**Background**

A consumer brand sells entry-level flying toys and has them made under contract. It wants a quadcopter with a camera and propeller guards for first-time pilots, who fly in living rooms and in calm weather outdoors and who hit walls often. The maker moulds plastics and assembles small electronics.

**Goals**

- Hover for 0.09 h, a little over 5 minutes, on one charge, drawing about 20 W at 3.7 V.
- At half charge, still lift a quarter more than its own weight, so that it can climb and steer.
- Weigh 130 g ready to fly.
- Take a bump into a flat wall at 1 m/s without the wall or the guards touching a propeller.
- Stop by itself when a propeller is blocked.
- Obey a 2.4 GHz handset at 40 m.
- Show by its lights which end is the front.
- Land on a hard floor without the camera touching it.

**Constraints**

- 100,000 a year. This is a cheap product, and cost outweighs finish and speed.
- It must fit a carton space of 330 x 330 x 85 mm, assembled.
- The brand supplies the Wi-Fi camera module (3.7 V, 0.9 W). Its head is 8 x 8 x 4 mm with a barrel 7 mm across and 5 mm long, on a flat ribbon. Its board is 19 x 21 x 1 mm, with parts 2 mm high on one face and 0.9 mm on the other, and a three-pin socket at its side.
- The owner changes the battery without tools and charges it outside the craft from a USB lead. A loose battery must show no bare live metal.
- Propellers, motors and guards are sold as spares and must come off with a small screwdriver.
- Moulds should open straight; side movements only where nothing else works.
- Final assembly is by hand, with one size of screw.

# The design

**What five minutes in the air demands**

Adding up the groups gives 150 g, so I size everything for that and not for the 130 g asked. Each rotor then lifts 0.150 x 9.81 / 4 = 0.37 N in hover, and must reach 0.46 N at half charge. A wall bump at 1 m/s brings 0.5 x 0.150 x 1² = 75 mJ. The power budget is 20 W / 3.7 V = 5.4 A for everything on board.

**Large, slow propellers**

The power to hold a given weight falls as the rotors grow. Four 132 mm propellers sweep 0.055 m². The air through them moves at √(1.47 / (2 x 1.225 x 0.055)) = 3.3 m/s, so the ideal power is 1.47 x 3.3 = 4.9 W. Propellers of half that diameter, driven directly, need twice as much. At the same overall efficiency that is about 40 W, and sparing the gear loss of a tenth doesn't rescue it.

The carton would admit propellers of about 150 mm. They save an eighth of the ideal power, but torque per newton of lift rises by a seventh, and arms and guards grow longer and heavier. I stay at 132 mm. The rotor axes stand 97 mm from the centre, 137.2 mm from their neighbours, which leaves 5.2 mm between discs.

**One gear stage for each rotor**

The motor is a coreless brushed type, 8.5 x 20 mm, which gives 0.655 mN m per ampere above 0.17 A. At about 1.3 A in hover it makes 0.74 mN m. Through 6.1 to 1 at 90% that is 4.1 mN m on the propeller at 5,200 rpm. Driven directly, the same propeller would ask 4.1 / 0.655 + 0.17 = 6.4 A of each motor.

The pair is module 0.4 with 10 and 61 teeth, on centres of 0.4 x 71 / 2 = 14.2 mm. Ten teeth would be undercut, so the pinion is shifted by +0.45 and the wheel by -0.45, which leaves the centres alone. At the controller's limit of 2 A the rotor gets 0.655 x 1.83 x 6.1 x 0.9 = 6.6 mN m. Half charge, at 6,100 rpm, needs 4.1 x (6,100 / 5,200)² = 5.6 mN m.

The pinion is acetal and the wheel nylon 6. Both are moulded in three-plate tools, so that each is gated on its end and not on its teeth.

**The motor stands on its head**

With the shaft up, the 24.8 mm wheel would sit just under the propeller, open to hair and carpet. With the shaft down, the wheel runs in the belly of the pod behind a snap-in cover. The can rises beside the rotor shaft into a vented cap, whose top is about 3 mm under the blades.

One nylon carrier holds the motor and both rotor bushes, so a single moulding sets the gear centres and the two shells don't matter to them. The bushes are sintered bronze, 2 x 4 x 2.5 mm, with their outer faces 18.7 mm apart. The shaft has 0.04 mm of play, so it can tilt by 0.04 / 18.7, or 0.14 mm at the blade tip.

The shaft is a plain 1.96 x 28 mm pin of hardened 420 stainless steel, knurled at both ends and ground. The wheel is pressed on below, and above it an acetal adapter with two flats for the propeller. Lift pulls the wheel's hub against a PTFE washer under the lower bush.

**A body in two halves**

A hub with four separate arms would need four more joints. Two ABS shells, parted on one level seam, make body, arms and pods together. Twelve screws from below close them, and eight of these also clamp the carriers. Walls are 1 mm. At 100,000 sets a year steel injection moulds are the natural choice, and they ask for draft on every rib and boss. Both shells open straight. Only the hinge calls for side cores: two in the lower shell and two in the door.

**Guards that bend before they touch**

A full ring round each rotor would stand in the 5.2 mm gap between discs. Two walls of 1.6 mm leave at most 1 mm between each ring and its disc, and a ring is about three and a half times as long as an arc on the outside only. I use the arc: 78 degrees at a radius of 88.5 mm, in polypropylene. A flat wall meets the guards 11 mm before it reaches a disc when the craft flies side-on, and 7 mm before when a corner leads. At its nearest the rim clears the disc by 5.7 mm.

Three spokes run about 15 mm below the blade tips and turn up outside them. By estimate a guard takes 80 to 100 mJ before it meets a blade, which is little more than the 75 mJ asked.

**Battery and camera under one door**

A pouch cell 25 mm wide holds 600 mAh and gives 0.6 x 0.8 / 5.5 = 0.087 h on 80% of its charge, just short of the 0.09 h asked. I make it 27 mm wide, for 0.6 x 27 / 25 = 0.65 Ah and 0.65 x 0.8 / 5.6 = 0.093 h. It lies in a bay under the flight board. The door turns on a 1.5 mm pin in front, and a 12 mm wide tongue of the lower shell latches it behind. The camera sits in a two-part case on three posts of the door. It ends 13 mm short of the latch, to leave room for a finger. In return, the camera's three leads flex at every battery change; how many changes their slack loop stands has to be tested before release.

The skids hold the underside of the case 9.5 mm above the floor.

**Leads and boards**

The flight board is 36 mm square and has a socket for every motor and light. Motors at 4 x 2 A plus camera and lights peak at 8.5 A, against 9 A for the battery connector. The slide switch can't carry that, so it only works a power transistor. The live half of the connector is on the cell, with its contacts sunk 2 mm. For charging, the box is to hold a USB lead with a one-cell charger, 4.2 V and 0.5 A, that ends in the other half. It isn't in the model yet. Each pair of 0.8 mm leads is pinched in 1.5 mm forks along the arm. The aerial is a 31 mm wire, a quarter wave at 2.4 GHz.

**Assembly and service**

Lenses, light boards and switch go into the lower shell, then the four drives, the flight board and the leads. The upper shell closes over them. Gear covers, cell, door with camera, skids, guards and propellers follow from outside.

All 37 screws are 1.7 x 6 mm self-tapping. With their heads on top of the guards they would have to be 10 mm long, so there the heads sit 10 - 6 = 4 mm deep. The guards' eyes are 6.4 mm across, which leaves as much plastic beside the 3.5 mm well as a 4.8 mm eye has beside a plain 1.9 mm hole. A propeller comes off with one screw and a guard with two. For a motor, the propellers come off and the shell's twelve screws are undone.

**Check against the brief**

- Hover 0.09 h at 20 W: 0.093 h by calculation, at 5.6 x 3.7 = 20.7 W; to be tested.
- Lift at half charge: (6,100 / 5,200)² = 1.4 times the weight by estimate, against 1.25; to be tested. Near empty it falls to 1.2.
- Mass 130 g: missed, at 150 g. Even shells a fifth thinner would not save 20 g, so I ask the buyer: may it weigh 150 g?
- Carton 330 x 330 x 85 mm: met, at 292 x 292 x 73 mm.
- Bump at 1 m/s: to be tested, with a thin margin. The test must also show that the guards' eyes hold round their sunk screws. A harder crash reaches the blades, and the rim's free ends yield at about 4 N. Side-on, a wall meets these ends first. Stopping 75 mJ in 11 mm takes 75 / 11 / 2 = 3.4 N on average at each of two guards, and more at the peak, so the ends must become thicker than 1.3 mm or the side spokes move toward them.
- Stop when blocked: missed until the controller's program is written. The board senses each motor's current; the program must stop all four when one stays at its 2 A limit on short pulses for 0.3 s, and then be tested with a held propeller.
- Control at 40 m: to be tested.
- Lights: met, orange lenses in front and green behind.
- Camera clear of the floor: 9.5 mm at rest; a hard landing is to be tested.
- Battery without tools, no bare live metal: met, by the latched door and the contacts sunk 2 mm. Charging from USB stays open until its lead is designed.
- Spares with a small screwdriver: met. A bad crash can bend a rotor shaft, which lies inside the shell; its ends are pressed, so the complete drive must become a spare too.
- Straight moulds: met, but for the hinge's side cores. Whether open half-bores could replace them isn't shown, and must be settled before the moulds are ordered.
- One screw size: met, 1.7 x 6 mm throughout.
- Cost: not costed; moulds, bought parts and assembly time have to be priced before the design is released.

Nothing keys a drive to its arm. Lead colours, the raised arrows and a spin test before closing must catch a motor of the wrong sense.

Open points, not in the model that follows:

- the buyer's answer on weight, which holds up the moulds
- the controller's program
- the USB charging lead
- stronger free ends on the guards' rims

design.py (build123d, millimetres) builds the pieces and their assembly, and ends with product, the parts list, where each made piece names the folder of its shop programs. Part 1 of 2:

FILE: design.py
"""Camera quadcopter with geared rotors, propeller guards and skids."""

import functools
import math

from build123d import *


# The shells' origin is the middle of their seam. An arm's features are laid out along +x and set round at ARMS.
# A drive's origin is its rotor axis at the seam, with +x outward. The front is -y.
SEAM = 44  # above the floor
ARMS = (45, 135, 225, 315)
ARM = 97  # centre to rotor axis
BLADE_ANGLES = (-47.5, 48.5, -44, 47.5)  # against +x
WALL, RIB = 1.0, 1.0
DRAFT = 0.75

# Skin: ribs run from the rim in the seam up to the crest, from the waist out to the rotor axis
PANEL = 22.4  # flat square on top
POD_R = 16
RIM = [(21.8, 21.8), (26, 18.1), (31, 15.3), (36, 13.5), (42, 12), (48, 10.8), (54, 9.7), (60, 8.8), (66, 8.1), (72, 7.9), (78, 9.3), (84, 12.1), (90, 14.9), (ARM, POD_R)]
CREST = [(7.9, 7.9), (11.9, 3.9), (17.5, 0), (25, 0), (33.5, 0), (42, 0), (50.5, 0), (58.5, 0), (65.5, 0), (72, 0), (78, 0), (84, 0), (90, 0), (ARM, 0)]
# height at the crest, slope there, fullness
BACK = [(18.5, 0.26, 0.52), (18.5, 0.26, 0.52), (18.2, 0.26, 0.52), (16.7, 0.25, 0.52), (14.8, 0.22, 0.52), (12.8, 0.17, 0.53), (10.9, 0.1, 0.54),
        (9.3, 0.04, 0.55), (8.1, 0, 0.57), (7.2, 0, 0.6), (6.6, 0, 0.66), (6.2, 0, 0.74), (6, 0, 0.82), (6, 0, 0.85)]
BELLY = [(16, 0.08, 0.7), (16, 0.08, 0.7), (15.9, 0.08, 0.7), (15.3, 0.08, 0.7), (14.3, 0.07, 0.71), (13.2, 0.05, 0.72), (12.2, 0.02, 0.74),
         (11.6, 0, 0.76), (11.5, 0, 0.78), (11.7, 0, 0.8), (12.4, 0, 0.83), (12.9, 0, 0.86), (13, 0, 0.89), (13, 0, 0.9)]
OVERRUN = 0.08  # the ribs run on past rim and crest, and are trimmed there

# Gearing
MODULE, PINION_TEETH, GEAR_TEETH = 0.4, 10, 61
SHIFT, DEDENDUM = 0.45, 1.35
PINION_THINNING, GEAR_THINNING = 0.02, 0.09  # backlash that outlasts 0.1 on the centres
PINION_TIP_R, GEAR_TIP_R = 2.5, 12.42
RATIO = GEAR_TEETH / PINION_TEETH
MOTOR_X = -MODULE * (PINION_TEETH + GEAR_TEETH) / 2
PINION_Z, PINION_L, PINION_BORE = -10, 3.8, 0.97
GEAR_Z, GEAR_FACE, GEAR_RIM_R, GEAR_WEB, GEAR_HUB_D = -9.4, 2.4, 10.5, 0.9, 4.2

# Motor 8520, bushes and rotor shaft
MOTOR_D, MOTOR_L, MOTOR_SHAFT, MOTOR_E, MOTOR_NOSE = 8.5, 20, 1.0, 5, 3.0
MOTOR_Z = -5  # its front face, which looks down
MOTOR_TOP, MOTOR_RECESS, MOTOR_WIRE, MOTOR_LEAD_Y = MOTOR_Z + MOTOR_L, 0.4, 0.8, 1.7
MOTOR_PAD, MOTOR_PAD_X = (2.4, 4.2), 1.8  # 4 thick; drawn squeezed to 2.9
BUSH_BORE, BUSH_D, BUSH_L = 2, 4, 2.5
BUSH_LOW, BUSH_HIGH = -6, 12.7  # outer faces
END_PLAY, WASHER_T = 0.3, 0.3
JOURNAL_D, SHAFT_FOOT, SHAFT_L, SHAFT_EDGE = 1.96, -10.4, 28, 0.2
SHAFT_TOP = SHAFT_FOOT + SHAFT_L
KNURL_BORE = JOURNAL_D - 0.08  # wheel and adapter are pressed on the shaft's knurled ends until they bottom
GEAR_FOOT, GEAR_TOP = SHAFT_FOOT - GEAR_WEB, BUSH_LOW - END_PLAY / 2 - WASHER_T
ADAPTER_D, ADAPTER_FLATS, ADAPTER_FOOT, ADAPTER_TOP = 4.4, 3.6, BUSH_HIGH + END_PLAY / 2, 22.4

# Gear carrier
RING_R, RING_T, RING_LOW, RING_HIGH, RING_SPAN = 14.6, 0.9, -4, 1.2, 132
EAR_T, TUBE_D, TUBE_WAIST_Z, SOCKET_D, SOCKET_TOP = 1.3, 6.2, 3.5, 10.5, 7
RING_RESTS, CRUSH_R, CRUSH = (-75, 0, 75), 0.45, 0.04

# Self-tapping screws 1.7 and their bosses
SCREW_D, SCREW_HEAD_D, SCREW_L = 1.7, 3.2, 6
PILOT_D, CLEAR_D, BOSS_D, WELL_D, WELL_BOSS_D = 1.35, 1.9, 3.8, 3.5, 5.6
WELL_Z = -2.6  # where a shell screw's head bears, from the face on which its bosses meet
PILOT_L = 4
ROOT_SCREW, ROOT_SEAT = 31, 9.5
POD_SCREWS = [(-13.5, 8.2), (-13.5, -8.2)]

# Motor cap, fairing and shaft tower
CAP_R, CAP_TOP, CAP_EDGE, TURRET_DRAFT = 6.8, 18.5, 1.3, 3
VENT_W, VENT_R, VENT_Z = 2.6, 4.3, 14.8
FAIRING_R, FAIRING_TOP, FAIRING_EDGE = 5.7, 11, 0.7
TOWER_R, TOWER_TOP, TOWER_HOLE = 4.9, 14.4, 5.4
ARROW_X, ARROW_R, ARROW_W, ARROW_RISE = 67, 3.4, 0.6, 0.3

# Propeller: x, leading y, trailing y, their heights, camber, thickness
PROP_R, PROP_LEAD, PROP_NOTCH, PROP_HEEL, PROP_TIP_TRAIL, PROP_TIP_ROUND = 66, 7.4, 6, (14, 12.5), 4.6, 5.4
BLADE = [(0, -9, 9, 27, 27, 1, 2), (7, -8.2, 11.6, 27.9, 23.9, 1.1, 1.7), (14, -7.9, 13.1, 28.3, 21.7, 1.3, 1.3), (21, -7.9, 12.2, 28.3, 21.8, 1.3, 1.2),
         (28, -7.9, 11, 28.3, 22.6, 1.2, 1.15), (35, -7.9, 9.9, 28.3, 23.5, 1.1, 1.1), (42, -7.9, 8.8, 28.3, 24.3, 1, 1.05), (49, -7.9, 7.8, 28.3, 25, 0.9, 1),
         (56, -7.9, 6.7, 28.3, 25.6, 0.8, 0.95), (63, -7.9, 5.7, 28.3, 26.1, 0.7, 0.9), (70, -7.9, 4.6, 28.3, 26.5, 0.6, 0.85)]
BLADE_LAND = 0.55
HUB_D, HUB_FOOT, HUB_TOP, HUB_BORE, HUB_SEAT = 6.4, 15.4, 27.6, 4.6, 24.5

# Guard: the spokes fan out from one point, run level 15 under the blade tips, and turn up to the rim outside them.
# Their knees lie flush under the rim
GUARD_R, GUARD_CENTRE, GUARD_SPAN, GUARD_T, GUARD_END_T = 88.5, -16, 78, 1.6, 1.3
GUARD_LOW, GUARD_HIGH, GUARD_END_HIGH = 24.4, 29.2, 27.4
FAN_X, FAN_ANGLE, FAN_START = -3.6, 30.5, 14.2
PAD_Z, SPOKE_TOP, SPOKE_EDGE, SPOKE_DRAFT = 6.2, 11.2, 0.6, 1.4
MIDDLE_SPOKE, SIDE_SPOKE = (2.6, 2.3, 4.6), (2.3, 2.1, 4)  # wide at the root, wide at the knee, deep at the knee
UPRIGHT_TOP, UPRIGHT_DEPTHS, KNEE_RADII = 25.6, (3.3, 2.4), (2.5, 1.5)  # deep at its foot and top; the knee inside and outside
EYE_AT, EYE_D, EYE_SEAT, HEEL_AT, YOKE_W = 12.5, 6.4, 7.2, (1, 7.8), 1.8  # the screws' heads are sunk to the seat
EYES = [(FAN_X + EYE_AT * math.cos(math.radians(FAN_ANGLE)), side * EYE_AT * math.sin(math.radians(FAN_ANGLE))) for side in (1, -1)]
HEELS = [(HEEL_AT[0], side * HEEL_AT[1]) for side in (1, -1)]
KEEL_X, KEEL_L, KEEL_W, KEEL_FOOT, KEEL_PLAY = 10.8, 7, 2.6, 2, 0.1
NOTCH_X, NOTCH_L, NOTCH_FLOOR = 10.7, 1.4, 7.6

# Skids
SKID_X, SKID_D = 41, 4.2
SKID_Y, SKID_BEND = 41, 6
LEG_AT, LEG_Z, LEG_TOP, LEG_PEG_D, LEG_PEG_L = 43, -14.5, (5, 5.4), 4, 11.5
PEG_BARB, PEG_BARB_W, PEG_SLIT, PEG_SOLID = 0.35, 2.4, 1.7, 4
LEG_XY = LEG_AT * math.sqrt(0.5)

# Arm lights and gear covers
LENS_X, LENS_L, LENS_W, LENS_FLANGE, LENS_SEAT, LENS_BOTTOM = 61.5, 18, 6.5, 0.9, -6, -13.2
LIGHT_Z, LIGHT_L, LIGHT_W, STRIP_T, LIGHT_PITCH = LENS_SEAT + WALL, 28.6, 7, 0.8, 24.2
LIGHT_PAD_X, LIGHT_PAD_Y = -6, 1.2
COVER_R, COLLAR_R, COLLAR_LOW, COLLAR_HIGH, COVER_BOTTOM, COVER_FLOOR = 9.5, 11, -13.3, -11.3, -16.6, -15.5
BARB, BARB_W, BARB_H, BARB_LAND, COVER_SLIT = 0.4, 4, 1.25, 0.25, 1.1
MOUTH_DEPTH, MOUTH_ANGLE = 1.3, 20  # the collar's lead-in
ARM_VENTS, ARM_VENT_Y, ARM_VENT_SIZE = (36, 39, 42), 7, (4.4, 1.2)
TAB_ROWS, TAB_H = (1, 4, 7), 1.5

# Forks on both sides of each arm hold the pairs of leads below the seam
FORKS, FORK_W, FORK_TOP, FORK_FLOOR = [(73.5, 5.45), (49.4, 5.45), (ROOT_SCREW, 6.2)], 3.5, -1.5, -4
LEAD_SLOT = 2 * MOTOR_WIRE - 0.1  # pinches a pair

# Battery bay, door and latch
BAY_W, BAY_FRONT, BAY_REAR, BAY_RIM, BAY_ROOF = 28.4, -24.2, 26.2, -19.8, -9.9
PLUG_ROOM_W, PLUG_ROOM_FRONT, PLUG_ROOM_ROOF, PLUG_WINDOW = 26.4, 14.5, -6.8, (23, 6.05)  # passes between the board's posts
ROOF_WINDOWS, ROOF_WINDOW, CELL_PAD, SPRUE_HOLE = (-16, 5), (20, 11), (20, 9, 1.3), 4
CELL_T, CELL_W, CELL_L, CELL_PLAY = 9, 27, 36.5, 0.3  # its length with the protection board; play at each end
CELL_Y = BAY_FRONT + CELL_PLAY + CELL_L / 2
CELL_WIRE, CELL_LEAD_X, CELL_LEAD_GAP = 1.6, -6, 4.6  # silicone wire AWG 22, and where it passes the cross wall
HINGE_Y, HINGE_Z, PIN_D, PIN_L, KNUCKLE_R, KNUCKLE_L = -27.4, -19.1, 1.5, 24, 1.9, 4
CHEEK_T, CHEEK_R, KNUCKLE_BORE = 2.4, 2.2, 1.75
DOOR_T, DOOR_TAIL, DOOR_OPEN, DOOR_DOUBLER = 1.5, 3.2, 88, (12, 0.6)
LATCH_Y, LATCH_W, LATCH_T, LATCH_CATCH, LATCH_GAP, LATCH_TIP = 23, 12, 1.6, 0.8, 0.2, -29.5
LATCH_OPEN, LATCH_STOP_GAP, LATCH_STOP_TIP = 4.6, 1.35, -22.5
LATCH_RIB_PITCH, LATCH_RIB_TOP = 5, -3.5
DOOR_Z = BAY_RIM - DOOR_T
BT = dict(pitch=2, wide=6.4, high=3.8, socket=7.5, head=4.5, nose=2, pin=1, pin_length=4)  # BT2.0
BATTERY_PLUG_AT = (6, 18.2, BAY_RIM + BT["high"] / 2)  # where the cell's leads enter their socket

# Boards, switch and plugs
BOARD, BOARD_T, BOARD_Z, BOARD_PITCH, BOARD_HOLE = 36, 1.0, -4, 30, 2.0
PH = dict(pitch=2, ends=3.9, deep=4.5, high=6, pin=0.5, hole=0.75)  # JST PH
PICO = dict(pitch=1.25, ends=3, deep=3.2, high=4.2, pin=0.35, hole=0.5)  # Molex PicoBlade
PLUG_HEAD, PLUG_GRIP = 1.5, 0.04
CORNERS = [(1, 1), (-1, 1), (-1, -1), (1, -1)]
MOTOR_PORTS = [(sx * 14.6, sy * 7.6, 90 * sx) for sx, sy in CORNERS]
LIGHT_PORTS = [(sx * 8.6, sy * 15.2, 90 + 90 * sy) for sx, sy in CORNERS]
SWITCH_PORT, CAMERA_PORT = (15.2, 0, 90), (-15.2, 0, -90)
BATTERY_PADS, BAROMETER_AT = [(-2, 15.2), (2, 15.2)], (-8, 1)
AERIAL_PAD, AERIAL_HOLE, AERIAL_RISE, AERIAL_RUN = (0, -16), 0.6, 14, 19
SW_L, SW_W, SW_H, SW_LEVER, SW_LEVER_X, SW_LEVER_Y, SW_TRAVEL = 8.6, 4.4, 4.5, 4, 2, 1.5, 2
SW_PINS, SW_PEGS, SW_PIN_HOLE, SW_PEG_HOLE = (-2, 0, 2), (-4.1, 4.1), 0.9, 1.5
SWITCH_X, SWITCH_Z, SWITCH_BOARD, SWITCH_PITCH, SWITCH_PADS = 19.5, -8.1, (21, 8), 16, [(-1.2, 2.6), (1.2, 2.6)]
CAMERA_SLOT_AT, CAMERA_SLOT = (-17.5, -7), (4, 7)

# Camera case, about the middle of its seam. It ends 13 short of the latch, for a finger; its front screws stand on both sides of the ribbon
CASE_W, CASE_L, CASE_HALF, CASE_CORNER, CASE_Y, CASE_STANDOFF = 24, 40, 6.2, 7, -10, 0.8
CASE_Z = DOOR_Z - CASE_STANDOFF - CASE_HALF
CASE_SCREWS, CASE_WELL_Z, CASE_RIB = [(7, -12.5), (-7, -12.5), (0, 14.5)], -1.3, 1.2
CASE_TABS = [(side, y) for side in (1, -1) for y in (-12.5, 12.5)]
BARREL_D, HOLDER, HOLDER_FRONT, HOLDER_REAR = 7, 8, -16, -12
WIFI_W, WIFI_L, WIFI_T, WIFI_Y, WIFI_RIBS = 19, 21, 1, 1, (-7.5, 9.5)
WIFI_PORT = Plane((PICO["high"] - CASE_W / 2, WIFI_Y, PICO["deep"] / 2), x_dir=(0, -1, 0), z_dir=(-1, 0, 0)).location

UP = (Align.CENTER, Align.CENTER, Align.MIN)
DOWN = (Align.CENTER, Align.CENTER, Align.MAX)


def lean(height, draft=DRAFT):
    return abs(height) * math.tan(math.radians(draft))


def post(d, tip, root, draft=DRAFT):
    """A round boss or core pin: d across at its tip, and growing toward its root."""
    return Solid.make_cone(d / 2, d / 2 + lean(root - tip, draft), abs(root - tip), Plane((0, 0, tip), z_dir=(0, 0, root - tip)))


def pad(length, width, tip, root, corner=0, draft=DRAFT):
    """A rib, pad or pocket: length x width at its tip, and growing toward its root."""
    grow = lean(root - tip, draft)
    with BuildPart() as block:
        with BuildSketch(Plane((0, 0, root), x_dir=(1, 0, 0), z_dir=(0, 0, tip - root))):
            if 2 * corner >= width:
                SlotOverall(length + 2 * grow, width + 2 * grow)
            elif corner:
                RectangleRounded(length + 2 * grow, width + 2 * grow, corner + grow)
            else:
                Rectangle(length + 2 * grow, width + 2 * grow)
        extrude(amount=abs(root - tip), taper=draft)
    return block.part


def on_arms(*spots, out=0):
    """Each spot (x, y) or (x, y, angle) on all four arms; x counts from `out` along the arm."""
    return Locations(*[Rot(0, 0, arm) * Location((out + x, y, 0), turn[0] if turn else 0) for arm in ARMS for x, y, *turn in spots])


def on_pods(*spots):
    return on_arms(*spots, out=ARM)


def skin_rib(rim, crest, along, height, slope, full, inset):
    """One upright section of the skin, or of the face that lies `inset` within it."""
    way = (crest - rim).normalized()
    skew = abs(way.cross(along).Z)
    start, top = rim + way * (inset / skew), height - inset * math.hypot(1, slope / skew)
    width, full = (crest - start).length, full - 0.01 * inset
    poles = [start, start + way * (0.04 * full * top) + (0, 0, full * top), crest - way * (full * width) + (0, 0, top - slope * full * width), crest + (0, 0, top)]
    longer = []
    for ahead in range(4):
        points = poles
        for t in [-OVERRUN] * (3 - ahead) + [1 + OVERRUN] * ahead:
            points = [a + (b - a) * t for a, b in zip(points, points[1:])]
        longer += points
    foot = Vector(longer[3].X, longer[3].Y, longer[0].Z)
    return Wire([Edge.make_bezier(*longer), Edge.make_line(longer[3], foot), Edge.make_line(foot, longer[0])])


def skin_rows(shape):
    """Rim, crest and shape of each rib from one pod round the waist to the next, with a faired rib between every two."""
    rows = [(*rim, *crest, *rest) for rim, crest, rest in zip(RIM, CREST, shape)]
    rows += [(2 * ARM - u, v, 2 * ARM - x, *rest) for u, v, x, *rest in rows[-2:-4:-1]]
    rows = [(v, u, y, x, *rest) for u, v, x, y, *rest in rows[:0:-1]] + rows
    faired = [rows[1]]
    for a, b, c, d in zip(rows, rows[1:], rows[2:], rows[3:]):
        faired += [tuple((9 * (q + r) - p - s) / 16 for p, q, r, s in zip(a, b, c, d)), c]
    return faired


@functools.cache
def hull(side, inset=0.0, every=1):
    """The solid X above (1) or below (-1) the seam: four cheeks that meet in creases, the flat panel, and the pods' round ends.
    A mould's parting, which lies within the wall, is lofted over fewer ribs."""
    rows = skin_rows(BACK if side > 0 else BELLY)
    ribs = [skin_rib(Vector(row[:2]), Vector(row[2:4]), (Vector(after[:2]) - Vector(before[:2])).normalized(), *row[4:], inset) for before, row, after in zip(rows, rows[1:], rows[2:])]
    low, top = -0.2 * bool(inset), (BACK if side > 0 else BELLY)[0][0] - inset
    with BuildPart() as cheek:
        add(Solid.make_loft(ribs[::every]))
        with Locations((0, 0, low)):
            Box(ARM, ARM, top - low, align=Align.MIN, mode=Mode.INTERSECT)
    pod = Solid.revolve(cheek.faces().sort_by(Axis.X)[-1], -180, Axis((ARM, 0, 0), (0, 0, 1)))
    with BuildPart() as body:
        add(cheek.part)
        mirror(about=Plane.XZ)
        mirror(about=Plane.YZ)
        with Locations(Location((0, 0, low), 45)):
            Box(PANEL - 2, PANEL - 2, top - low, align=UP)
        with PolarLocations(0, 4):
            add(pod)
    turned = body.part.rotate(Axis.Z, ARMS[0])
    return turned if side > 0 else turned.mirror(Plane.XY)


@functools.cache
def turret(inset=0.0):
    """Motor cap, fairing and shaft tower of one pod, or the room `inset` within them."""
    foot = 2 - inset
    grow = lean(PAD_Z - foot, TURRET_DRAFT) - inset
    with BuildPart() as part:
        with BuildSketch(Plane.XY.offset(foot)):
            with BuildLine():
                wide, narrow = CAP_R - 0.3 + grow, FAIRING_R + grow
                sides = Polyline((0, narrow), (MOTOR_X, wide), (MOTOR_X, -wide), (0, -narrow))
                TangentArc(sides @ 1, sides @ 0, tangent=sides % 1)
            make_face()
        extrude(amount=FAIRING_TOP - inset - foot, dir=(0, 0, 1))
        draft(part.faces().sort_by(Axis.Z)[1:-1], Plane.XY.offset(foot), TURRET_DRAFT)
        if not inset:
            fillet(part.edges().group_by(Axis.Z)[-1], FAIRING_EDGE)
        for x, radius, top, edge in ((MOTOR_X, CAP_R, CAP_TOP, CAP_EDGE), (0, TOWER_R, TOWER_TOP, 1.2)):
            with BuildSketch(Plane.XY.offset(foot)):
                with Locations((x, 0)):
                    Circle(radius + grow)
            extrude(amount=top - inset - foot, taper=TURRET_DRAFT)
            fillet(part.edges().filter_by_position(Axis.Z, top - inset - 0.01, top - inset + 0.01).filter_by(GeomType.CIRCLE), max(edge - inset, 0.3))
    return part.part


def arrows():
    """The raised arrows that show each rotor's sense."""
    with BuildPart() as first:
        with BuildSketch(Plane.XY.offset(3)):
            with Locations(Vector(ARROW_X, 0).rotate(Axis.Z, ARMS[0])):
                Circle(ARROW_R + ARROW_W / 2)
                Circle(ARROW_R - ARROW_W / 2, mode=Mode.SUBTRACT)
                Polygon((0, 0), (-6, 8), (-6, -6), align=None, mode=Mode.SUBTRACT)
                with PolarLocations(ARROW_R, 1, 125):
                    RegularPolygon(1.1, 3, rotation=90)
        extrude(amount=10)
        add(Pos(0, 0, ARROW_RISE) * hull(1), mode=Mode.INTERSECT)
    pair = [first.part, first.part.mirror(Plane.YZ)]
    return pair + [arrow.mirror(Plane.XZ) for arrow in pair]


def guard_slot():
    return Pos(KEEL_X, 0, 0) * pad(KEEL_L + 2 * KEEL_PLAY, KEEL_W + 2 * KEEL_PLAY, RING_HIGH, PAD_Z + 1, 0.4)


def make_upper_shell():
    with BuildPart() as ribs:  # inside one pod
        with Locations(*POD_SCREWS):
            add(post(BOSS_D, 0, PAD_Z))
        for x, y in POD_SCREWS:
            with Locations(Location((x, y), math.copysign(115, y)) * Pos(2.2, 0)):
                add(pad(4, 2.6, 0.3, PAD_Z))
        with Locations(*EYES):
            add(post(BOSS_D, RING_HIGH, PAD_Z))
        with Locations(*[Location((x, y), math.degrees(math.atan2(y, x))) * Pos(1, 0) for x, y in EYES]):
            add(pad(11, RIB, RING_HIGH + 0.3, PAD_Z))  # ties each of the guard's bosses to wall and tower
        with Locations((KEEL_X + 0.4, 0)):
            add(pad(KEEL_L + 3.2, KEEL_W + 2.2, RING_HIGH, PAD_Z, 1))
        with Locations(*[Rot(0, 0, angle) * Pos(RING_R, 0) for angle in RING_RESTS if angle]):
            add(pad(3.4, RIB, RING_HIGH, PAD_Z))
    with BuildPart() as room:
        add(hull(1, WALL))
        with on_pods((0, 0)):
            add(ribs.part, mode=Mode.SUBTRACT)
        with on_arms((ROOT_SCREW, 0)):
            add([post(BOSS_D, ROOT_SEAT, CAP_TOP), pad(RIB, 32, ROOT_SEAT + 0.3, CAP_TOP, draft=0.55)], mode=Mode.SUBTRACT)
        with on_arms((LENS_X - 6, 0)):
            add(pad(RIB, 22, 5, CAP_TOP - 6, draft=0.55), mode=Mode.SUBTRACT)
        with on_pods((0, 0)):
            add(turret(WALL))
        with on_pods(*[(MOTOR_X, side * (MOTOR_D / 2 + 0.4)) for side in (1, -1)]):
            add(pad(RIB, 2.4, MOTOR_TOP + 0.25, CAP_TOP), mode=Mode.SUBTRACT)  # stops over the motor's rim
    with BuildPart() as openings:  # of one pod
        with Locations((MOTOR_X, 0, VENT_Z)):
            with PolarLocations(VENT_R + 2, 4, 45):
                add(pad(4, VENT_W, 0, CAP_TOP - VENT_Z + 0.3, 0.6))
        with Locations((0, 0, TOWER_TOP - 2)):
            Cylinder(TOWER_HOLE / 2, 3, align=UP)
        with Locations(*POD_SCREWS):
            Cylinder(PILOT_D / 2, PILOT_L, align=UP)
        with Locations(*EYES):
            Cylinder(PILOT_D / 2, SPOKE_TOP, align=UP)
        add(guard_slot())
    with BuildPart() as shell:
        add(hull(1))
        with on_pods((0, 0)):
            add(turret())
        with on_pods(*EYES):
            add(post(EYE_D - 0.6, PAD_Z, 4, 10))  # seats of the guard
        with on_pods(*HEELS):
            add(post(YOKE_W, PAD_Z, 5.2, 10))
        add(arrows())
        add(room.part, mode=Mode.SUBTRACT)
        with on_pods((0, 0)):
            add(openings.part, mode=Mode.SUBTRACT)
        with on_arms((ROOT_SCREW, 0)), Locations((0, 0, ROOT_SEAT)):
            Cylinder(PILOT_D / 2, PILOT_L, align=UP, mode=Mode.SUBTRACT)
    return shell.part


def tab_spots():
    """Places just inside the rim, each with its x pointing at the wall."""
    spots = []
    for row in TAB_ROWS:
        along = (Vector(RIM[row + 1]) - Vector(RIM[row - 1])).normalized()
        at = Vector(RIM[row]) - Vector(-along.Y, along.X) * WALL
        spots += [(at.X, side * at.Y, side * (90 + math.degrees(math.atan2(along.Y, along.X)))) for side in (1, -1)]
    return spots


def bay_block(front, rear, grow, tip, root, width=BAY_W):
    return Pos(0, (front + rear) / 2, 0) * pad(width + 2 * grow, rear - front + 2 * grow, tip, root, 0.6 + grow)


def hinge_mount():
    """Two cheeks in front of the bay, and the bridge between them on which the open door's tail stops."""
    cheek = Pos(0, 0.1) * pad(CHEEK_T, 2 * CHEEK_R + 0.2, HINGE_Z - CHEEK_R, BAY_ROOF + 2)
    cheek = cheek.fillet(CHEEK_R - 0.2, [cheek.edges().group_by(Axis.Z)[0].sort_by(Axis.Y)[0]])
    bridge = Pos(0, HINGE_Y - (HINGE_Z - BAY_RIM) + RIB / 2 - 0.04) * pad(PIN_L - CHEEK_T, RIB, HINGE_Z + CHEEK_R, BAY_ROOF + 1.5)
    return [bridge, *[Pos(side * (PIN_L - CHEEK_T) / 2, HINGE_Y, 0) * cheek for side in (1, -1)]]


def plug_room(grow, tip, root):
    return bay_block(PLUG_ROOM_FRONT, BAY_REAR, grow, tip, root, PLUG_ROOM_W)


def bay_pocket():
    """The room for cell and plug, open at the door. The cell lies between the flat front wall and a cross wall, which has a gap for its leads."""
    with BuildPart() as pocket:
        add(bay_block(BAY_FRONT, BAY_REAR, -0.1, BAY_ROOF, BAY_RIM - 0.1))
        add(plug_room(-0.6, PLUG_ROOM_ROOF, BAY_ROOF - 1))
        with Locations(*[(CELL_LEAD_X + side * (CELL_LEAD_GAP + BAY_W) / 2, CELL_Y + CELL_L / 2 + CELL_PLAY + RIB / 2) for side in (1, -1)]):
            add(pad(BAY_W, RIB, BAY_RIM + 0.5, BAY_ROOF + 0.5, draft=0.55), mode=Mode.SUBTRACT)
    return pocket.part


def latch():
    """A tongue that hangs from the bay's roof, with a barb under the door and a finger tab."""
    root, catch = PLUG_ROOM_ROOF + 0.3, DOOR_Z - 0.05
    back, nose = lean(root - catch, 0.6), LATCH_Y - LATCH_GAP - LATCH_CATCH
    with BuildPart() as tongue:
        with BuildSketch(Plane.YZ):
            Polygon((LATCH_Y + back, root), (LATCH_Y, catch), (nose, catch), (nose, catch - 0.4), (LATCH_Y, catch - 2.6), (LATCH_Y + 0.03, LATCH_TIP),
                    (LATCH_Y + LATCH_T, LATCH_TIP), (LATCH_Y + LATCH_T + back + 0.05, root), align=None)
        extrude(amount=LATCH_W, both=True)
        with Locations((0, LATCH_Y)):
            add(pad(LATCH_W, 6, LATCH_TIP - 0.1, root + 0.1), mode=Mode.INTERSECT)
    return tongue.part


def latch_stops():
    """Two posts behind the tongue, so that a finger can't bend it too far."""
    front, rear = LATCH_Y + LATCH_T + LATCH_STOP_GAP, BAY_REAR + WALL + 0.6
    return [Pos(side * (LATCH_W - 2.4) / 2, (front + rear) / 2) * pad(2.4, rear - front, LATCH_STOP_TIP, BAY_ROOF + 2, draft=0.6) for side in (1, -1)]


def belly_pockets():
    """What is sunk into one arm from below: screw wells, leg socket, lens window and the lead-in for the gear cover."""
    return [Pos(ROOT_SCREW, 0) * post(WELL_D, ROOT_SEAT + WELL_Z, -18),
            *[Pos(ARM + x, y) * post(WELL_D, WELL_Z, -14) for x, y in POD_SCREWS],
            Pos(LEG_AT, 0) * post(LEG_PEG_D + 0.1, LEG_Z + LEG_PEG_L, LEG_Z - 1),
            Pos(LENS_X, 0) * pad(LENS_L + 0.2, LENS_W + 0.2, LENS_SEAT, LENS_BOTTOM - 1, LENS_W),
            Pos(ARM, 0) * post(2 * COVER_R - 0.1, COLLAR_LOW + MOUTH_DEPTH + 0.1, COLLAR_LOW - 1, MOUTH_ANGLE)]


def make_lower_shell():
    floor = -BELLY[0][0]
    with BuildPart() as ribs:  # inside one arm
        with Locations((ROOT_SCREW, 0)):
            add([post(WELL_BOSS_D, ROOT_SEAT, floor), pad(RIB, 32, -8, floor, draft=0.55)])
        with Locations(*[(ARM + x, y) for x, y in POD_SCREWS]):
            add(post(WELL_BOSS_D, -EAR_T, floor))
        with Locations((LEG_AT, 0)):
            add(post(LEG_PEG_D + 2.3, LEG_Z + LEG_PEG_L, floor))
            with Locations((4, 0)):
                add(pad(3, 2.6, LENS_SEAT - 0.5, floor))
        with Locations((LENS_X, 0)):
            add(pad(LENS_L + 3.6, LENS_W + 2.3, LENS_SEAT, floor, LENS_W))
            with GridLocations(LIGHT_PITCH, 0, 2, 1):
                add(post(BOSS_D - 0.2, LIGHT_Z, floor))
            with Locations((-LIGHT_PITCH / 2, 0)):
                add(post(BOARD_HOLE - 0.15, LIGHT_Z + 1.4, LENS_SEAT))
        with Locations(*[Pos(ARM, 0) * Rot(0, 0, angle) * Pos(RING_R + 0.3, 0) for angle in RING_RESTS]):
            add(pad(3.2, RIB, RING_LOW, floor + 3, draft=0.55))
        with Locations((ARM, 0)):
            add(post(2 * COLLAR_R, COLLAR_HIGH, floor, 30))
        with Locations(*[Location((x, y), turn) for x, y, turn in tab_spots()]):
            add(pad(3.6, RIB + 0.3, 0, floor, draft=0.55))
        with Locations(*[(x, side * y) for x, y in FORKS for side in (1, -1)]):
            add(pad(RIB, FORK_W, FORK_TOP, floor, draft=0.6))
            add([pad(3, LEAD_SLOT, FORK_FLOOR, 0), pad(3, LEAD_SLOT - 0.1, FORK_TOP - 0.7, 0, draft=20)], mode=Mode.SUBTRACT)
    with BuildPart() as deck:
        add(bay_block(BAY_FRONT, BAY_REAR, WALL - 0.05, BAY_ROOF + WALL, floor))
        add(plug_room(WALL - 0.55, PLUG_ROOM_ROOF + WALL, BAY_ROOF))
        with Locations((0, LATCH_Y + 4.5)):
            with GridLocations(LATCH_RIB_PITCH, 0, 2, 1):
                add(pad(RIB, 8, LATCH_RIB_TOP, BAY_ROOF))  # tie the latch's root to the wall
        with GridLocations(BOARD_PITCH, BOARD_PITCH, 2, 2):
            add(post(BOSS_D, BOARD_Z, floor, 1.2))
        with Locations((SWITCH_X, 0)):
            with GridLocations(0, SWITCH_PITCH, 1, 2):
                add(post(BOSS_D, SWITCH_Z, floor))
    with BuildPart() as room:
        add(hull(-1, WALL))
        with on_arms((0, 0)):
            add(ribs.part, mode=Mode.SUBTRACT)
        add(deck.part, mode=Mode.SUBTRACT)
    with BuildPart() as openings:  # of one arm
        add(belly_pockets())
        with Locations((ROOT_SCREW, 0, ROOT_SEAT + WELL_Z - 1), *[(ARM + x, y, WELL_Z - 1) for x, y in POD_SCREWS]):
            Cylinder(CLEAR_D / 2, 4, align=UP)
        with Locations((LENS_X + LIGHT_PITCH / 2, 0, LIGHT_Z)):
            Cylinder(PILOT_D / 2, SCREW_L - STRIP_T + 0.5, align=DOWN)
        with Locations((ARM, 0, COLLAR_LOW - 1)):
            Cylinder(COVER_R, 4, align=UP)
        with BuildSketch(Plane.XY.offset(floor)):
            with Locations(*[Location((x, side * ARM_VENT_Y), side * 60) for x in ARM_VENTS for side in (1, -1)]):
                SlotOverall(*ARM_VENT_SIZE)
        extrude(amount=8)
    with BuildPart() as hatches:
        with Locations(*[(0, y, BAY_ROOF - 0.5) for y in ROOF_WINDOWS]):
            add(pad(*ROOF_WINDOW, 0, 2, 1.5))
        with Locations((0, sum(ROOF_WINDOWS) / 2, BAY_ROOF)):
            Cylinder(SPRUE_HOLE / 2, 4)  # where the sprue is drilled out
        with Locations((0, LATCH_Y - 2.9, PLUG_ROOM_ROOF - 0.5)):
            add(pad(*PLUG_WINDOW, 0, 2, 1))
        with Locations((*CAMERA_SLOT_AT, floor - 1)):
            add(pad(*CAMERA_SLOT, 0, 5, 1.5, 0))
        with Locations((SWITCH_X, 0, floor - 1)):
            add(pad(SW_LEVER_Y + 1, SW_LEVER_X + SW_TRAVEL + 1, 0, 5, 0.5, 0))
            with Locations((0, 0, SWITCH_Z - floor + 1)):
                with GridLocations(0, SWITCH_PITCH, 1, 2):
                    Cylinder(PILOT_D / 2, SCREW_L - STRIP_T + 0.3, align=DOWN)
        with Locations((0, 0, BOARD_Z)):
            with GridLocations(BOARD_PITCH, BOARD_PITCH, 2, 2):
                Cylinder(PILOT_D / 2, SCREW_L - BOARD_T + 0.3, align=DOWN)  # ends above the bay's roof
        with Locations((0, HINGE_Y, HINGE_Z)):
            Cylinder(PIN_D / 2 - 0.02, PIN_L + 2, rotation=(0, 90, 0))
    with BuildPart() as shell:
        add(hull(-1))
        add([bay_block(BAY_FRONT, BAY_REAR, WALL, BAY_RIM, BAY_ROOF + 2), *hinge_mount()])
        with on_arms((LEG_AT, 0)):
            add(post(LEG_PEG_D + 2.3, LEG_Z, LEG_Z + 3, 10))
        with on_pods((0, 0)):
            add(post(2 * COLLAR_R, COLLAR_LOW, COLLAR_HIGH, 10))
        add(room.part, mode=Mode.SUBTRACT)
        with on_arms((0, 0)):
            tab = Pos(-1.05, 0) * pad(1.1, RIB, TAB_H, -0.5, draft=3)  # locates the upper shell
            add([Pos(ROOT_SCREW, 0) * post(WELL_BOSS_D, ROOT_SEAT, -1), *[Location((x, y), turn) * tab for x, y, turn in tab_spots()]])
            add(openings.part, mode=Mode.SUBTRACT)
        add([bay_pocket(), hatches.part], mode=Mode.SUBTRACT)
        add([latch(), *latch_stops()])
    return shell.part


def make_door():
    neck, wide = PIN_L - 2 * CHEEK_T - 0.6, BAY_W + 2 * WALL
    shoulder, rear = HINGE_Y + CHEEK_R + 1.2, BAY_REAR + WALL
    with BuildPart() as door:
        with BuildSketch(Plane.XY.offset(DOOR_Z)):
            with Locations((0, (shoulder + rear) / 2)):
                RectangleRounded(wide, rear - shoulder, 1.6)
            with Locations((0, HINGE_Y - DOOR_TAIL)):
                Rectangle(neck, 10, align=(Align.CENTER, Align.MIN))
            with Locations((0, LATCH_Y - LATCH_GAP)):
                Rectangle(LATCH_W + 1, 10, align=(Align.CENTER, Align.MIN), mode=Mode.SUBTRACT)
        extrude(amount=DOOR_T)
        with Locations((0, HINGE_Y - DOOR_TAIL + 0.4 + DOOR_DOUBLER[0] / 2)):  # the neck bears a hand's push on the open door
            add(pad(neck - 0.8, DOOR_DOUBLER[0], DOOR_Z - DOOR_DOUBLER[1], DOOR_Z + 0.1, 1, 10))
        with BuildSketch(Plane.YZ.offset(neck / 2), Plane.YZ.offset(KNUCKLE_L - neck / 2)):
            with Locations((HINGE_Y, HINGE_Z)):
                Circle(KNUCKLE_R - 0.02)
                Rectangle(2 * KNUCKLE_R - 0.04, HINGE_Z - DOOR_Z, align=(Align.CENTER, Align.MAX))
        extrude(amount=-KNUCKLE_L)
        with Locations((0, HINGE_Y, HINGE_Z)):
            Cylinder(KNUCKLE_BORE / 2, wide, rotation=(0, 90, 0), mode=Mode.SUBTRACT)
        with Locations(*[(x, CASE_Y + y) for x, y in CASE_SCREWS]):
            add([post(BOSS_D + 1.2, DOOR_Z - CASE_STANDOFF, DOOR_Z + 0.1, 10), post(BOSS_D, CASE_Z, DOOR_Z)])
            with Locations((0, 0, CASE_Z)):
                Cylinder(PILOT_D / 2, DOOR_Z - CASE_Z - 0.2, align=UP, mode=Mode.SUBTRACT)
    return door.part


def case_body(side, inset=0.0):
    """Half of the camera case as a solid, or the room `inset` within it."""
    with BuildPart() as body:
        with BuildSketch(Plane((0, 0, 0), x_dir=(1, 0, 0), z_dir=(0, 0, side))):
            RectangleRounded(CASE_W - 2 * inset, CASE_L - 2 * inset, CASE_CORNER - inset)
        extrude(amount=CASE_HALF - inset, taper=3)
        fillet(body.faces().sort_by(Axis.Z)[-1 if side > 0 else 0].edges(), (2.5 if side > 0 else 4.5) - inset)
    return body.part


def lens_opening():
    return Solid.make_cylinder(BARREL_D / 2 + 0.08, 6.4, Plane((0, HOLDER_FRONT + 0.2, 0), x_dir=(0, 0, 1), z_dir=(0, -1, 0)))


def socket_notch():
    return Pos(-CASE_W / 2, WIFI_Y) * pad(5, PICO["ends"] + 2 * PICO["pitch"] + 0.6, PICO["deep"] + 0.3, -0.1, draft=3)


def case_half(side):
    """What both halves share: the shell, the cradle of the camera head, and the ribs that hold its board."""
    deep = side * CASE_HALF
    with BuildPart() as room:
        add(case_body(side, WALL))
        with Locations((0, HOLDER_FRONT - 0.72), (0, HOLDER_REAR + 0.72)):
            add(pad(HOLDER + 2 - side, CASE_RIB, side * 2, deep, draft=0.55), mode=Mode.SUBTRACT)
        with Locations((0, (HOLDER_FRONT + HOLDER_REAR) / 2)):
            with GridLocations(HOLDER - 3.4, 0, 2, 1):
                add(pad(CASE_RIB, 5, side * (HOLDER / 2 + 0.05), deep), mode=Mode.SUBTRACT)
        with Locations(*[(x * CASE_W / 2, y) for x in (1, -1) for y in WIFI_RIBS]):
            add(pad(CASE_W - WIFI_W + 3.4, CASE_RIB, 0, deep, draft=0.55), mode=Mode.SUBTRACT)
        if side < 0:
            with Locations(*CASE_SCREWS):
                add(post(WELL_BOSS_D, 0, deep), mode=Mode.SUBTRACT)
            with Locations(*[(x * (CASE_W / 2 - WALL), y) for x, y in CASE_TABS]):
                add(pad(3.4, CASE_RIB + 0.3, 0, deep), mode=Mode.SUBTRACT)
    with BuildPart() as half:
        add(case_body(side))
        add(room.part, mode=Mode.SUBTRACT)
        add(lens_opening(), mode=Mode.SUBTRACT)
    return half.part


def make_camera_top():
    with BuildPart() as top:
        add(case_half(1))
        with Locations(*[(x, y, CASE_HALF) for x, y in CASE_SCREWS]):
            Cylinder(BOSS_D / 2 + 0.15, 2, align=DOWN, mode=Mode.SUBTRACT)
        add(socket_notch(), mode=Mode.SUBTRACT)
    return top.part


def case_wells():
    return [Pos(x, y) * post(WELL_D, CASE_WELL_Z, -CASE_HALF - 1) for x, y in CASE_SCREWS]


def make_camera_bottom():
    with BuildPart() as bottom:
        add(case_half(-1))
        with Locations((0, WIFI_Y, 0)):
            Box(WIFI_W + 0.2, WIFI_L - 1, WIFI_T, align=DOWN, mode=Mode.SUBTRACT)
        add(case_wells(), mode=Mode.SUBTRACT)
        with Locations(*CASE_SCREWS):
            Cylinder(CLEAR_D / 2, 4, mode=Mode.SUBTRACT)
        with BuildSketch(Plane((0, WIFI_Y, -CASE_HALF))):
            with GridLocations(0, 3.5, 1, 4):
                SlotOverall(11, 1.3)
        extrude(amount=2, mode=Mode.SUBTRACT)
        with Locations(*[(x * (CASE_W / 2 - WALL - 0.85), y) for x, y in CASE_TABS]):
            add(pad(CASE_RIB, CASE_RIB, 1.2, -0.5, draft=3))  # tabs that locate the upper half
    return bottom.part


def make_carrier():
    parting, low, high = -EAR_T, BUSH_LOW + 0.1, BUSH_HIGH - 0.1
    seat, floor = BUSH_D / 2 - 0.04, MOTOR_Z - WALL
    with BuildPart() as carrier:
        with BuildSketch(Plane.XY.offset(RING_LOW)):
            with BuildLine():
                CenterArc((0, 0), RING_R - RING_T / 2, -RING_SPAN, 2 * RING_SPAN)
            trace(line_width=RING_T)
        extrude(amount=RING_HIGH - RING_LOW, dir=(0, 0, 1))
        with Locations((0, 0, RING_LOW)):
            with PolarLocations((RING_R - 0.4) / 2, 3, -90, 270):
                Box(RING_R - 0.4, 1, -RING_LOW, align=UP)
            with Locations((MOTOR_X / 2, 0)):
                Box(-MOTOR_X, 1.4, RING_HIGH - RING_LOW, align=UP)
        with BuildSketch(Plane.XY.offset(parting)):
            for x, y in POD_SCREWS:
                end = Vector(RING_R - 1, 0).rotate(Axis.Z, math.copysign(RING_SPAN - 5, y))
                SlotCenterPoint(((x + end.X) / 2, (y + end.Y) / 2), (x, y), 1.6)
                SlotCenterPoint(((x + MOTOR_X) / 2, y / 2), (x, y), BOSS_D)
            with Locations(*POD_SCREWS):
                Circle(CLEAR_D / 2, mode=Mode.SUBTRACT)
        extrude(amount=EAR_T)
        for x, d, ends in ((0, TUBE_D, (low, high)), (MOTOR_X, SOCKET_D, (floor, SOCKET_TOP))):
            with Locations((x, 0)):
                add([post(d - 2 * lean(end - parting, 0.6), end, parting, 0.6) for end in ends])
        with BuildSketch(Plane.XZ):  # bush seats with lead-ins, and the bore between them
            Polygon((0, low), (seat + 0.3, low), (seat, low + 0.3), (seat, BUSH_LOW + BUSH_L), (1.6, BUSH_LOW + BUSH_L), (1.5, TUBE_WAIST_Z),
                    (1.6, BUSH_HIGH - BUSH_L), (seat, BUSH_HIGH - BUSH_L), (seat, high - 0.3), (seat + 0.3, high), (0, high), align=None)
        revolve(axis=Axis.Z, mode=Mode.SUBTRACT)
        with BuildSketch(Plane.XZ.shift_origin((MOTOR_X, 0, 0))):  # motor seat; the pinion passes its floor
            bore = MOTOR_D / 2 + 0.02
            mouth = bore + lean(SOCKET_TOP - MOTOR_Z, 0.55)
            Polygon((0, floor), (PINION_TIP_R + 0.3, floor), (PINION_TIP_R + 0.3, MOTOR_Z), (bore, MOTOR_Z), (mouth, SOCKET_TOP - 0.4), (mouth + 0.25, SOCKET_TOP), (0, SOCKET_TOP), align=None)
        revolve(axis=Axis((MOTOR_X, 0, 0), (0, 0, 1)), mode=Mode.SUBTRACT)
        with Locations((MOTOR_X, 0, MOTOR_Z)):  # crush ribs grip the can
            with PolarLocations(MOTOR_D / 2 + CRUSH_R - CRUSH, 3):
                Cylinder(CRUSH_R, SOCKET_TOP - MOTOR_Z - 2, align=UP)
                with Locations((0, 0, SOCKET_TOP - MOTOR_Z - 2)):
                    Cone(CRUSH_R, 0.1, 1.2, align=UP)
        with Locations((MOTOR_X - MOTOR_D / 2, 0)):
            add(pad(4, LEAD_SLOT, 0.5, SOCKET_TOP + 1, draft=0.55), mode=Mode.SUBTRACT)  # slit: lets the socket spring, and holds the leads flat on the can
    return carrier.part


def toothed(teeth, shift, tip, thinning):
    """The outline of an involute wheel of 20 degrees, with a tooth on +x."""
    pressure, pitch = math.radians(20), MODULE * teeth / 2
    base, root = pitch * math.cos(pressure), pitch - MODULE * (DEDENDUM - shift)
    involute = lambda angle: math.tan(angle) - angle
    thick = MODULE * (math.pi / 2 + 2 * shift * math.tan(pressure)) - thinning
    half = lambda r: math.degrees(thick / (2 * pitch) + involute(pressure) - involute(math.acos(min(base / r, 1))))
    start, edges = max(base, root), []
    for k in range(teeth):
        at = lambda r, side, tooth=k: Vector(r, 0).rotate(Axis.Z, 360 * tooth / teeth + side * half(r))
        for side in (-1, 1):
            edges.append(Edge.make_three_point_arc(*[at(r, side) for r in (start, (start + tip) / 2, tip)]))
            if root < start:
                edges.append(Edge.make_line(at(root, side), at(start, side)))
        edges += [Edge.make_line(at(tip, -1), at(tip, 1)), Edge.make_line(at(root, 1), at(root, -1, k + 1))]
    return Face(Wire(edges))


def make_pinion():
    with BuildPart() as pinion:
        extrude(toothed(PINION_TEETH, SHIFT, PINION_TIP_R, PINION_THINNING), PINION_L, dir=(0, 0, 1))
        with Locations((0, 0, PINION_L)):
            CounterSinkHole(PINION_BORE / 2, PINION_BORE / 2 + 0.3, counter_sink_angle=90)
    return pinion.part


def make_main_gear():
    with BuildPart() as gear:
        extrude(Pos(0, 0, GEAR_Z) * toothed(GEAR_TEETH, -SHIFT, GEAR_TIP_R, GEAR_THINNING), GEAR_FACE, dir=(0, 0, 1))
        with Locations((0, 0, GEAR_Z + GEAR_FACE / 2)):
            add([post(2 * GEAR_RIM_R, side * GEAR_WEB / 2, side * GEAR_FACE, 5) for side in (1, -1)], mode=Mode.SUBTRACT)
            with PolarLocations(6.6, 6):
                Cylinder(2.5, GEAR_FACE, mode=Mode.SUBTRACT)
        add([post(GEAR_HUB_D, end, GEAR_Z + GEAR_FACE / 2, 2) for end in (GEAR_FOOT, GEAR_TOP)])
        with Locations((0, 0, GEAR_TOP)):
            CounterSinkHole(KNURL_BORE / 2, KNURL_BORE / 2 + 0.3, GEAR_TOP - SHAFT_FOOT, counter_sink_angle=60)
    return gear.part


def make_rotor_shaft():
    """A hardened pin of one diameter. Its ends are knurled before it is ground, so that they pass the bushes."""
    with BuildPart() as shaft:
        with Locations((0, 0, SHAFT_FOOT)):
            Cylinder(JOURNAL_D / 2, SHAFT_L, align=UP)
        chamfer(shaft.edges().filter_by(GeomType.CIRCLE), SHAFT_EDGE)
    return shaft.part


def adapter_key(foot, play=0.0):
    """The adapter's two flats, which drive the propeller; or the hub's socket for them."""
    grow = lean(ADAPTER_TOP - foot, 0.55) + play
    with BuildPart() as key:
        with BuildSketch(Plane.XY.offset(foot)):
            Circle(ADAPTER_D / 2 + grow)
            Rectangle(ADAPTER_FLATS + 2 * grow, HUB_D, mode=Mode.INTERSECT)
        extrude(amount=ADAPTER_TOP - foot, taper=0.55)
    return key.part


def make_adapter():
    """Carries the propeller and its screw; at rest its foot lies on the upper bush."""
    with BuildPart() as adapter:
        add(adapter_key(ADAPTER_FOOT))
        chamfer(adapter.edges().group_by(Axis.Z)[-1], 0.3)
        with Locations(Plane((0, 0, ADAPTER_FOOT), z_dir=(0, 0, -1))):
            CounterSinkHole(KNURL_BORE / 2, KNURL_BORE / 2 + 0.3, SHAFT_TOP - ADAPTER_FOOT, counter_sink_angle=60)
        Cylinder(PILOT_D / 2, ADAPTER_TOP, align=UP, mode=Mode.SUBTRACT)
    return adapter.part

def blade_rows():
    """Sections from tip to tip; the second blade is the first turned half round."""
    return [(-x, -trail, -lead, z1, z0, *rest) for x, lead, trail, z0, z1, *rest in BLADE[:0:-1]] + BLADE


def blade_section(x, y0, y1, z0, z1, camber, thick):
    face = lambda side: [Vector(x, y0, z0 + side * BLADE_LAND / 2), Vector(x, (y0 + y1) / 2, (z0 + z1) / 2 + camber + side * thick / 2), Vector(x, y1, z1 + side * BLADE_LAND / 2)]
    top, under = face(1), face(-1)[::-1]
    return Wire([Edge.make_spline(top, parameters=[0, 1, 2]), Edge.make_line(top[2], under[0]), Edge.make_spline(under, parameters=[0, 1, 2]), Edge.make_line(under[2], top[0])])


@functools.cache
def make_propeller_cw():
    corners = [(PROP_R, -PROP_LEAD), (PROP_R, PROP_TIP_TRAIL), PROP_HEEL, (PROP_NOTCH, PROP_LEAD)]
    with BuildSketch() as plan:
        Polygon(*corners, *[(-x, -y) for x, y in corners], align=None)
        fillet([v for v in plan.vertices() if abs(v.X) > PROP_R - 1], PROP_TIP_ROUND)
        fillet([v for v in plan.vertices() if abs(v.X) < PROP_HEEL[0] + 1], 3)
    with BuildPart() as propeller:
        add(Solid.make_loft([blade_section(*row) for row in blade_rows()]))
        extrude(plan.sketch, 2 * HUB_TOP, mode=Mode.INTERSECT)
        add(post(HUB_D, HUB_FOOT, HUB_TOP, 1))
        add(post(HUB_BORE - 0.1, HUB_SEAT, HUB_TOP + 3), mode=Mode.SUBTRACT)
        Cylinder(CLEAR_D / 2, 2 * HUB_TOP, mode=Mode.SUBTRACT)
        add(adapter_key(HUB_FOOT - 0.1, 0.04), mode=Mode.SUBTRACT)
        add(post(ADAPTER_FLATS, HUB_FOOT + 0.8, HUB_FOOT - 0.1, 30), mode=Mode.SUBTRACT)
    return propeller.part


def make_propeller_ccw():
    with BuildPart() as propeller:
        add(mirror(make_propeller_cw(), Plane.XZ, mode=Mode.PRIVATE))
    return propeller.part


def spoke(angle, root_wide, knee_wide, knee_deep):
    """A level beam with an upright at its end, laid out along +x from where the spokes meet."""
    off, turn = FAN_X - GUARD_CENTRE, math.radians(angle)
    reach = math.sqrt((GUARD_R + GUARD_T / 2) ** 2 - (off * math.sin(turn)) ** 2) - off * math.cos(turn) - 0.1
    knee, start = reach - lean(UPRIGHT_TOP - PAD_Z, 0.55), FAN_START if angle else KEEL_X - KEEL_L / 2 - FAN_X + 0.5
    with BuildPart() as beam:
        with BuildSketch(Plane.XZ) as side_view:
            corners = [(reach - UPRIGHT_DEPTHS[0], SPOKE_TOP), (knee, SPOKE_TOP - knee_deep)]
            Polygon((start, SPOKE_TOP), (start, PAD_Z + 0.05), corners[1], (reach, UPRIGHT_TOP), (reach - UPRIGHT_DEPTHS[1], UPRIGHT_TOP), corners[0], align=None)
            for (x, z), radius in zip(corners, KNEE_RADII):
                fillet(side_view.vertices().sort_by_distance((x, z, 0))[0], radius)
        extrude(amount=root_wide, both=True)
        for side in (1, -1):
            outward = ((root_wide - knee_wide) / 2 / (reach - start), side, -lean(1, SPOKE_DRAFT))
            split(bisect_by=Plane((start, side * root_wide / 2, SPOKE_TOP), z_dir=outward), keep=Keep.BOTTOM)
        flanks = beam.faces().sort_by(Axis.Y)
        fillet([edge for flank in (flanks[0], flanks[-1]) for edge in flank.edges() if start + 0.1 < edge.center().X and edge.center().Z < UPRIGHT_TOP - 0.1], SPOKE_EDGE)
    return Pos(FAN_X, 0) * Rot(0, 0, angle) * beam.part


def guard_notch():
    return Pos(NOTCH_X, 0) * pad(NOTCH_L, 2 * KEEL_W, NOTCH_FLOOR, SPOKE_TOP + 1, draft=3)


def make_guard():
    parting = UPRIGHT_TOP - SPOKE_EDGE
    with BuildPart() as guard:
        for step in range(-4, 5):  # the rim is highest at its middle, where it stands above the blades
            way, top = Vector(1, 0).rotate(Axis.Z, GUARD_SPAN * step / 8), GUARD_HIGH - (GUARD_HIGH - GUARD_END_HIGH) * (step / 4) ** 2
            thick = GUARD_END_T if abs(step) == 4 else GUARD_T
            with BuildSketch(Plane(Vector(GUARD_CENTRE, 0) + way * GUARD_R, x_dir=way, z_dir=way.cross(Vector(0, 0, 1)))) as section:
                half = [(thick / 2 - 0.02, GUARD_LOW), (thick / 2, parting), (thick / 2 - 0.06, top)]
                Polygon(*half, *[(-x, z) for x, z in half[::-1]], align=None)
                fillet(section.vertices().group_by(Axis.Y)[-1], 0.45)
        loft()
        add([spoke(-FAN_ANGLE, *SIDE_SPOKE), spoke(0, *MIDDLE_SPOKE), spoke(FAN_ANGLE, *SIDE_SPOKE)])
        for eye, heel in zip(EYES, HEELS):  # the yoke ties all three roots to the eyes, and the heels prop them
            for end in (heel, (KEEL_X - KEEL_L / 2 + 1.3, 0)):
                bar = Vector(end) - Vector(eye)
                with Locations(Location(Vector(eye) + bar / 2, math.degrees(math.atan2(bar.Y, bar.X)))):
                    add(pad(bar.length + YOKE_W, YOKE_W, PAD_Z, SPOKE_TOP, YOKE_W))
        with Locations(*EYES):
            add(post(EYE_D, PAD_Z, SPOKE_TOP))
            add(post(WELL_D, EYE_SEAT, SPOKE_TOP + 1), mode=Mode.SUBTRACT)
            Cylinder(CLEAR_D / 2, 2 * GUARD_HIGH, mode=Mode.SUBTRACT)
        with Locations((KEEL_X, 0)):  # sits in the pod's slot
            add(pad(KEEL_L, KEEL_W, KEEL_FOOT, SPOKE_TOP, 0.6))
        add(guard_notch(), mode=Mode.SUBTRACT)
    return guard.part


def leg_line(rise):
    """The right skid's rear leg: its centre, `rise` (0 to 1) of the way from the bend up to the body. Skids stand on z = 0."""
    foot, inward = SKID_D / 2 + SKID_BEND, rise ** 1.8
    return Vector((LEG_XY - SKID_X) * inward, SKID_Y + (LEG_XY - SKID_Y) * inward, foot + (SEAM + LEG_Z - foot) * rise)


def skid_peg():
    """Split along x; its two barbs spring out over the socket's top, and their ramps let go to a firm pull."""
    r, tip = LEG_PEG_D / 2, LEG_PEG_L + 2.2
    with BuildPart() as peg:
        with BuildSketch(Plane.XZ):
            Polygon((0, 0), (r + lean(LEG_PEG_L), 0), (r, LEG_PEG_L + 0.05), (r + 0.05 + PEG_BARB, LEG_PEG_L + 0.28), (r + 0.05 + PEG_BARB, LEG_PEG_L + 0.7), (r - 0.25, tip), (0, tip), align=None)
        revolve(axis=Axis.Z)
        with Locations((0, 0, LEG_PEG_L - 0.5)):
            with GridLocations(LEG_PEG_D + PEG_BARB_W, 0, 2, 1):
                Box(LEG_PEG_D, 2 * LEG_PEG_D, tip, align=UP, mode=Mode.SUBTRACT)
        with Locations(*[Pos(0, 0, PEG_SOLID + tip / 2) * Rot(0, 90 * side, 0) for side in (1, -1)]):
            add(pad(tip, PEG_SLIT, 0, r + 1, PEG_SLIT), mode=Mode.SUBTRACT)
    return peg.part


def make_skid():
    r, steps = SKID_D / 2, [k / 6 for k in range(7)]
    with BuildPart() as skid:
        with BuildLine(Plane.YZ):
            rail = Line((0, r), (SKID_Y - SKID_BEND, r))
            JernArc(rail @ 1, rail % 1, SKID_BEND, 90)
        with BuildSketch(Plane((0, 0, r), x_dir=(1, 0, 0), z_dir=(0, 1, 0))):
            Circle(r)
        sweep()
        for rise in steps:  # legs
            with BuildSketch(Plane(leg_line(rise))):
                Ellipse(*[r + (top / 2 - r) * rise ** 2 for top in LEG_TOP])
        loft()
        with Locations(leg_line(1)):
            add(skid_peg())
        mirror(about=Plane.XZ)
    return skid.part


def lens_body(inset=0.0):
    body = pad(LENS_L - 2 * inset - 0.2, LENS_W - 2 * inset - 0.2, LENS_BOTTOM + inset, LIGHT_Z, LENS_W, 1)
    return body.fillet(2.2 - inset, body.faces().sort_by(Axis.Z)[0].edges())


def make_lens():
    with BuildPart() as lens:
        with BuildSketch(Plane.XY.offset(LENS_SEAT)):
            SlotOverall(LENS_L + 2 * LENS_FLANGE, LENS_W + 2 * LENS_FLANGE)
        extrude(amount=LIGHT_Z - LENS_SEAT)
        add(lens_body())
        add(lens_body(WALL), mode=Mode.SUBTRACT)
    return lens.part


def make_gear_cover():
    r, catch = COVER_R - 0.1, COLLAR_HIGH + 0.05
    with BuildPart() as cover:
        with BuildSketch(Plane.XZ) as wall:
            Polygon((0, COVER_BOTTOM), (r - 0.1, COVER_BOTTOM), (r, catch), (r - WALL, catch), (r - WALL - 0.2, COVER_FLOOR), (0, COVER_FLOOR), align=None)
            fillet(wall.vertices().group_by(Axis.Y)[1].sort_by(Axis.X)[-1], 0.5)
            fillet(wall.vertices().group_by(Axis.Y)[0].sort_by(Axis.X)[-1], 1.5)
        revolve(axis=Axis.Z)
        with BuildSketch(Plane.XZ):
            Polygon((r - WALL, catch), (COVER_R + BARB, catch), (COVER_R + BARB, catch + BARB_LAND), (r + 0.05, catch + BARB_H), (r - WALL + 0.03, catch + BARB_H), align=None)
        barb_angle = math.degrees(BARB_W / r)
        barb = revolve(axis=Axis.Z, revolution_arc=barb_angle, mode=Mode.PRIVATE)
        with BuildSketch(Plane.XZ):
            Polygon((r - 0.5, COLLAR_LOW - WALL), (COLLAR_R - 0.3, COLLAR_LOW - WALL), (COLLAR_R - 0.3, COLLAR_LOW), (r - 0.5, COLLAR_LOW), align=None)
        shoulder = revolve(axis=Axis.Z, revolution_arc=60, mode=Mode.PRIVATE)
        with PolarLocations(0, 3):
            add([Rot(0, 0, -barb_angle / 2) * barb, Rot(0, 0, 30) * shoulder])
        with Locations(*[Rot(0, 0, 120 * k) * Pos(r - 1.3, side * (BARB_W + COVER_SLIT) / 2) for k in range(3) for side in (1, -1)]):
            add(pad(6, COVER_SLIT, COVER_BOTTOM - 0.1, catch + 2, COVER_SLIT), mode=Mode.SUBTRACT)  # the snap tongues run on into the floor
        with Locations((0, 0, COVER_BOTTOM)):
            Cylinder(1.4, 3, mode=Mode.SUBTRACT)
            with PolarLocations(6.2, 3, 60):
                Cylinder(1.4, 3, mode=Mode.SUBTRACT)
    return cover.part


PORTS = [*[(at, 2, PH) for at in MOTOR_PORTS], *[(at, 2, PICO) for at in (*LIGHT_PORTS, SWITCH_PORT)], (CAMERA_PORT, 3, PICO)]


def pin_spots(at, ways, kind):
    x, y, turn = at
    return [Vector(x, y) + Vector(kind["pitch"] * (k - (ways - 1) / 2), 0).rotate(Axis.Z, turn) for k in range(ways)]


def make_flight_board():
    with BuildPart() as board:
        with BuildSketch():
            RectangleRounded(BOARD, BOARD, 3)
            with GridLocations(BOARD_PITCH, BOARD_PITCH, 2, 2):
                Circle(BOARD_HOLE / 2, mode=Mode.SUBTRACT)
            for at, ways, kind in PORTS:
                with Locations(*pin_spots(at, ways, kind)):
                    Circle(kind["hole"] / 2, mode=Mode.SUBTRACT)
            with Locations(AERIAL_PAD):
                Circle(AERIAL_HOLE / 2, mode=Mode.SUBTRACT)
        extrude(amount=BOARD_T)
    return board.part


def make_light_board():
    with BuildPart() as board:
        with BuildSketch():
            RectangleRounded(LIGHT_L, LIGHT_W, 1.5)
            with GridLocations(LIGHT_PITCH, 0, 2, 1):
                Circle(BOARD_HOLE / 2, mode=Mode.SUBTRACT)
        extrude(amount=STRIP_T)
    return board.part


def make_switch_board():
    with BuildPart() as board:
        with BuildSketch():
            RectangleRounded(*SWITCH_BOARD, 1.5)
            with GridLocations(SWITCH_PITCH, 0, 2, 1):
                Circle(BOARD_HOLE / 2, mode=Mode.SUBTRACT)
            for spots, d in ((SW_PINS, SW_PIN_HOLE), (SW_PEGS, SW_PEG_HOLE)):
                with Locations(*[(x, 0) for x in spots]):
                    Circle(d / 2, mode=Mode.SUBTRACT)
        extrude(amount=STRIP_T)
    return board.part


# Bought parts


def make_motor_can():
    with BuildPart() as can:
        Cylinder(MOTOR_D / 2, MOTOR_L, align=DOWN)
        fillet(can.edges().group_by(Axis.Z)[-1], 0.4)
        Cylinder(MOTOR_NOSE / 2, 0.5, align=UP)
        with Locations((0, 0, -MOTOR_L)):
            Cylinder(MOTOR_D / 2 - 0.5, 2 * MOTOR_RECESS, mode=Mode.SUBTRACT)  # the brush cap lies inside the rim
        with Locations((0, 0, 0.5)):
            Hole(MOTOR_SHAFT / 2 + 0.03, MOTOR_L - 1.5)
    return can.part
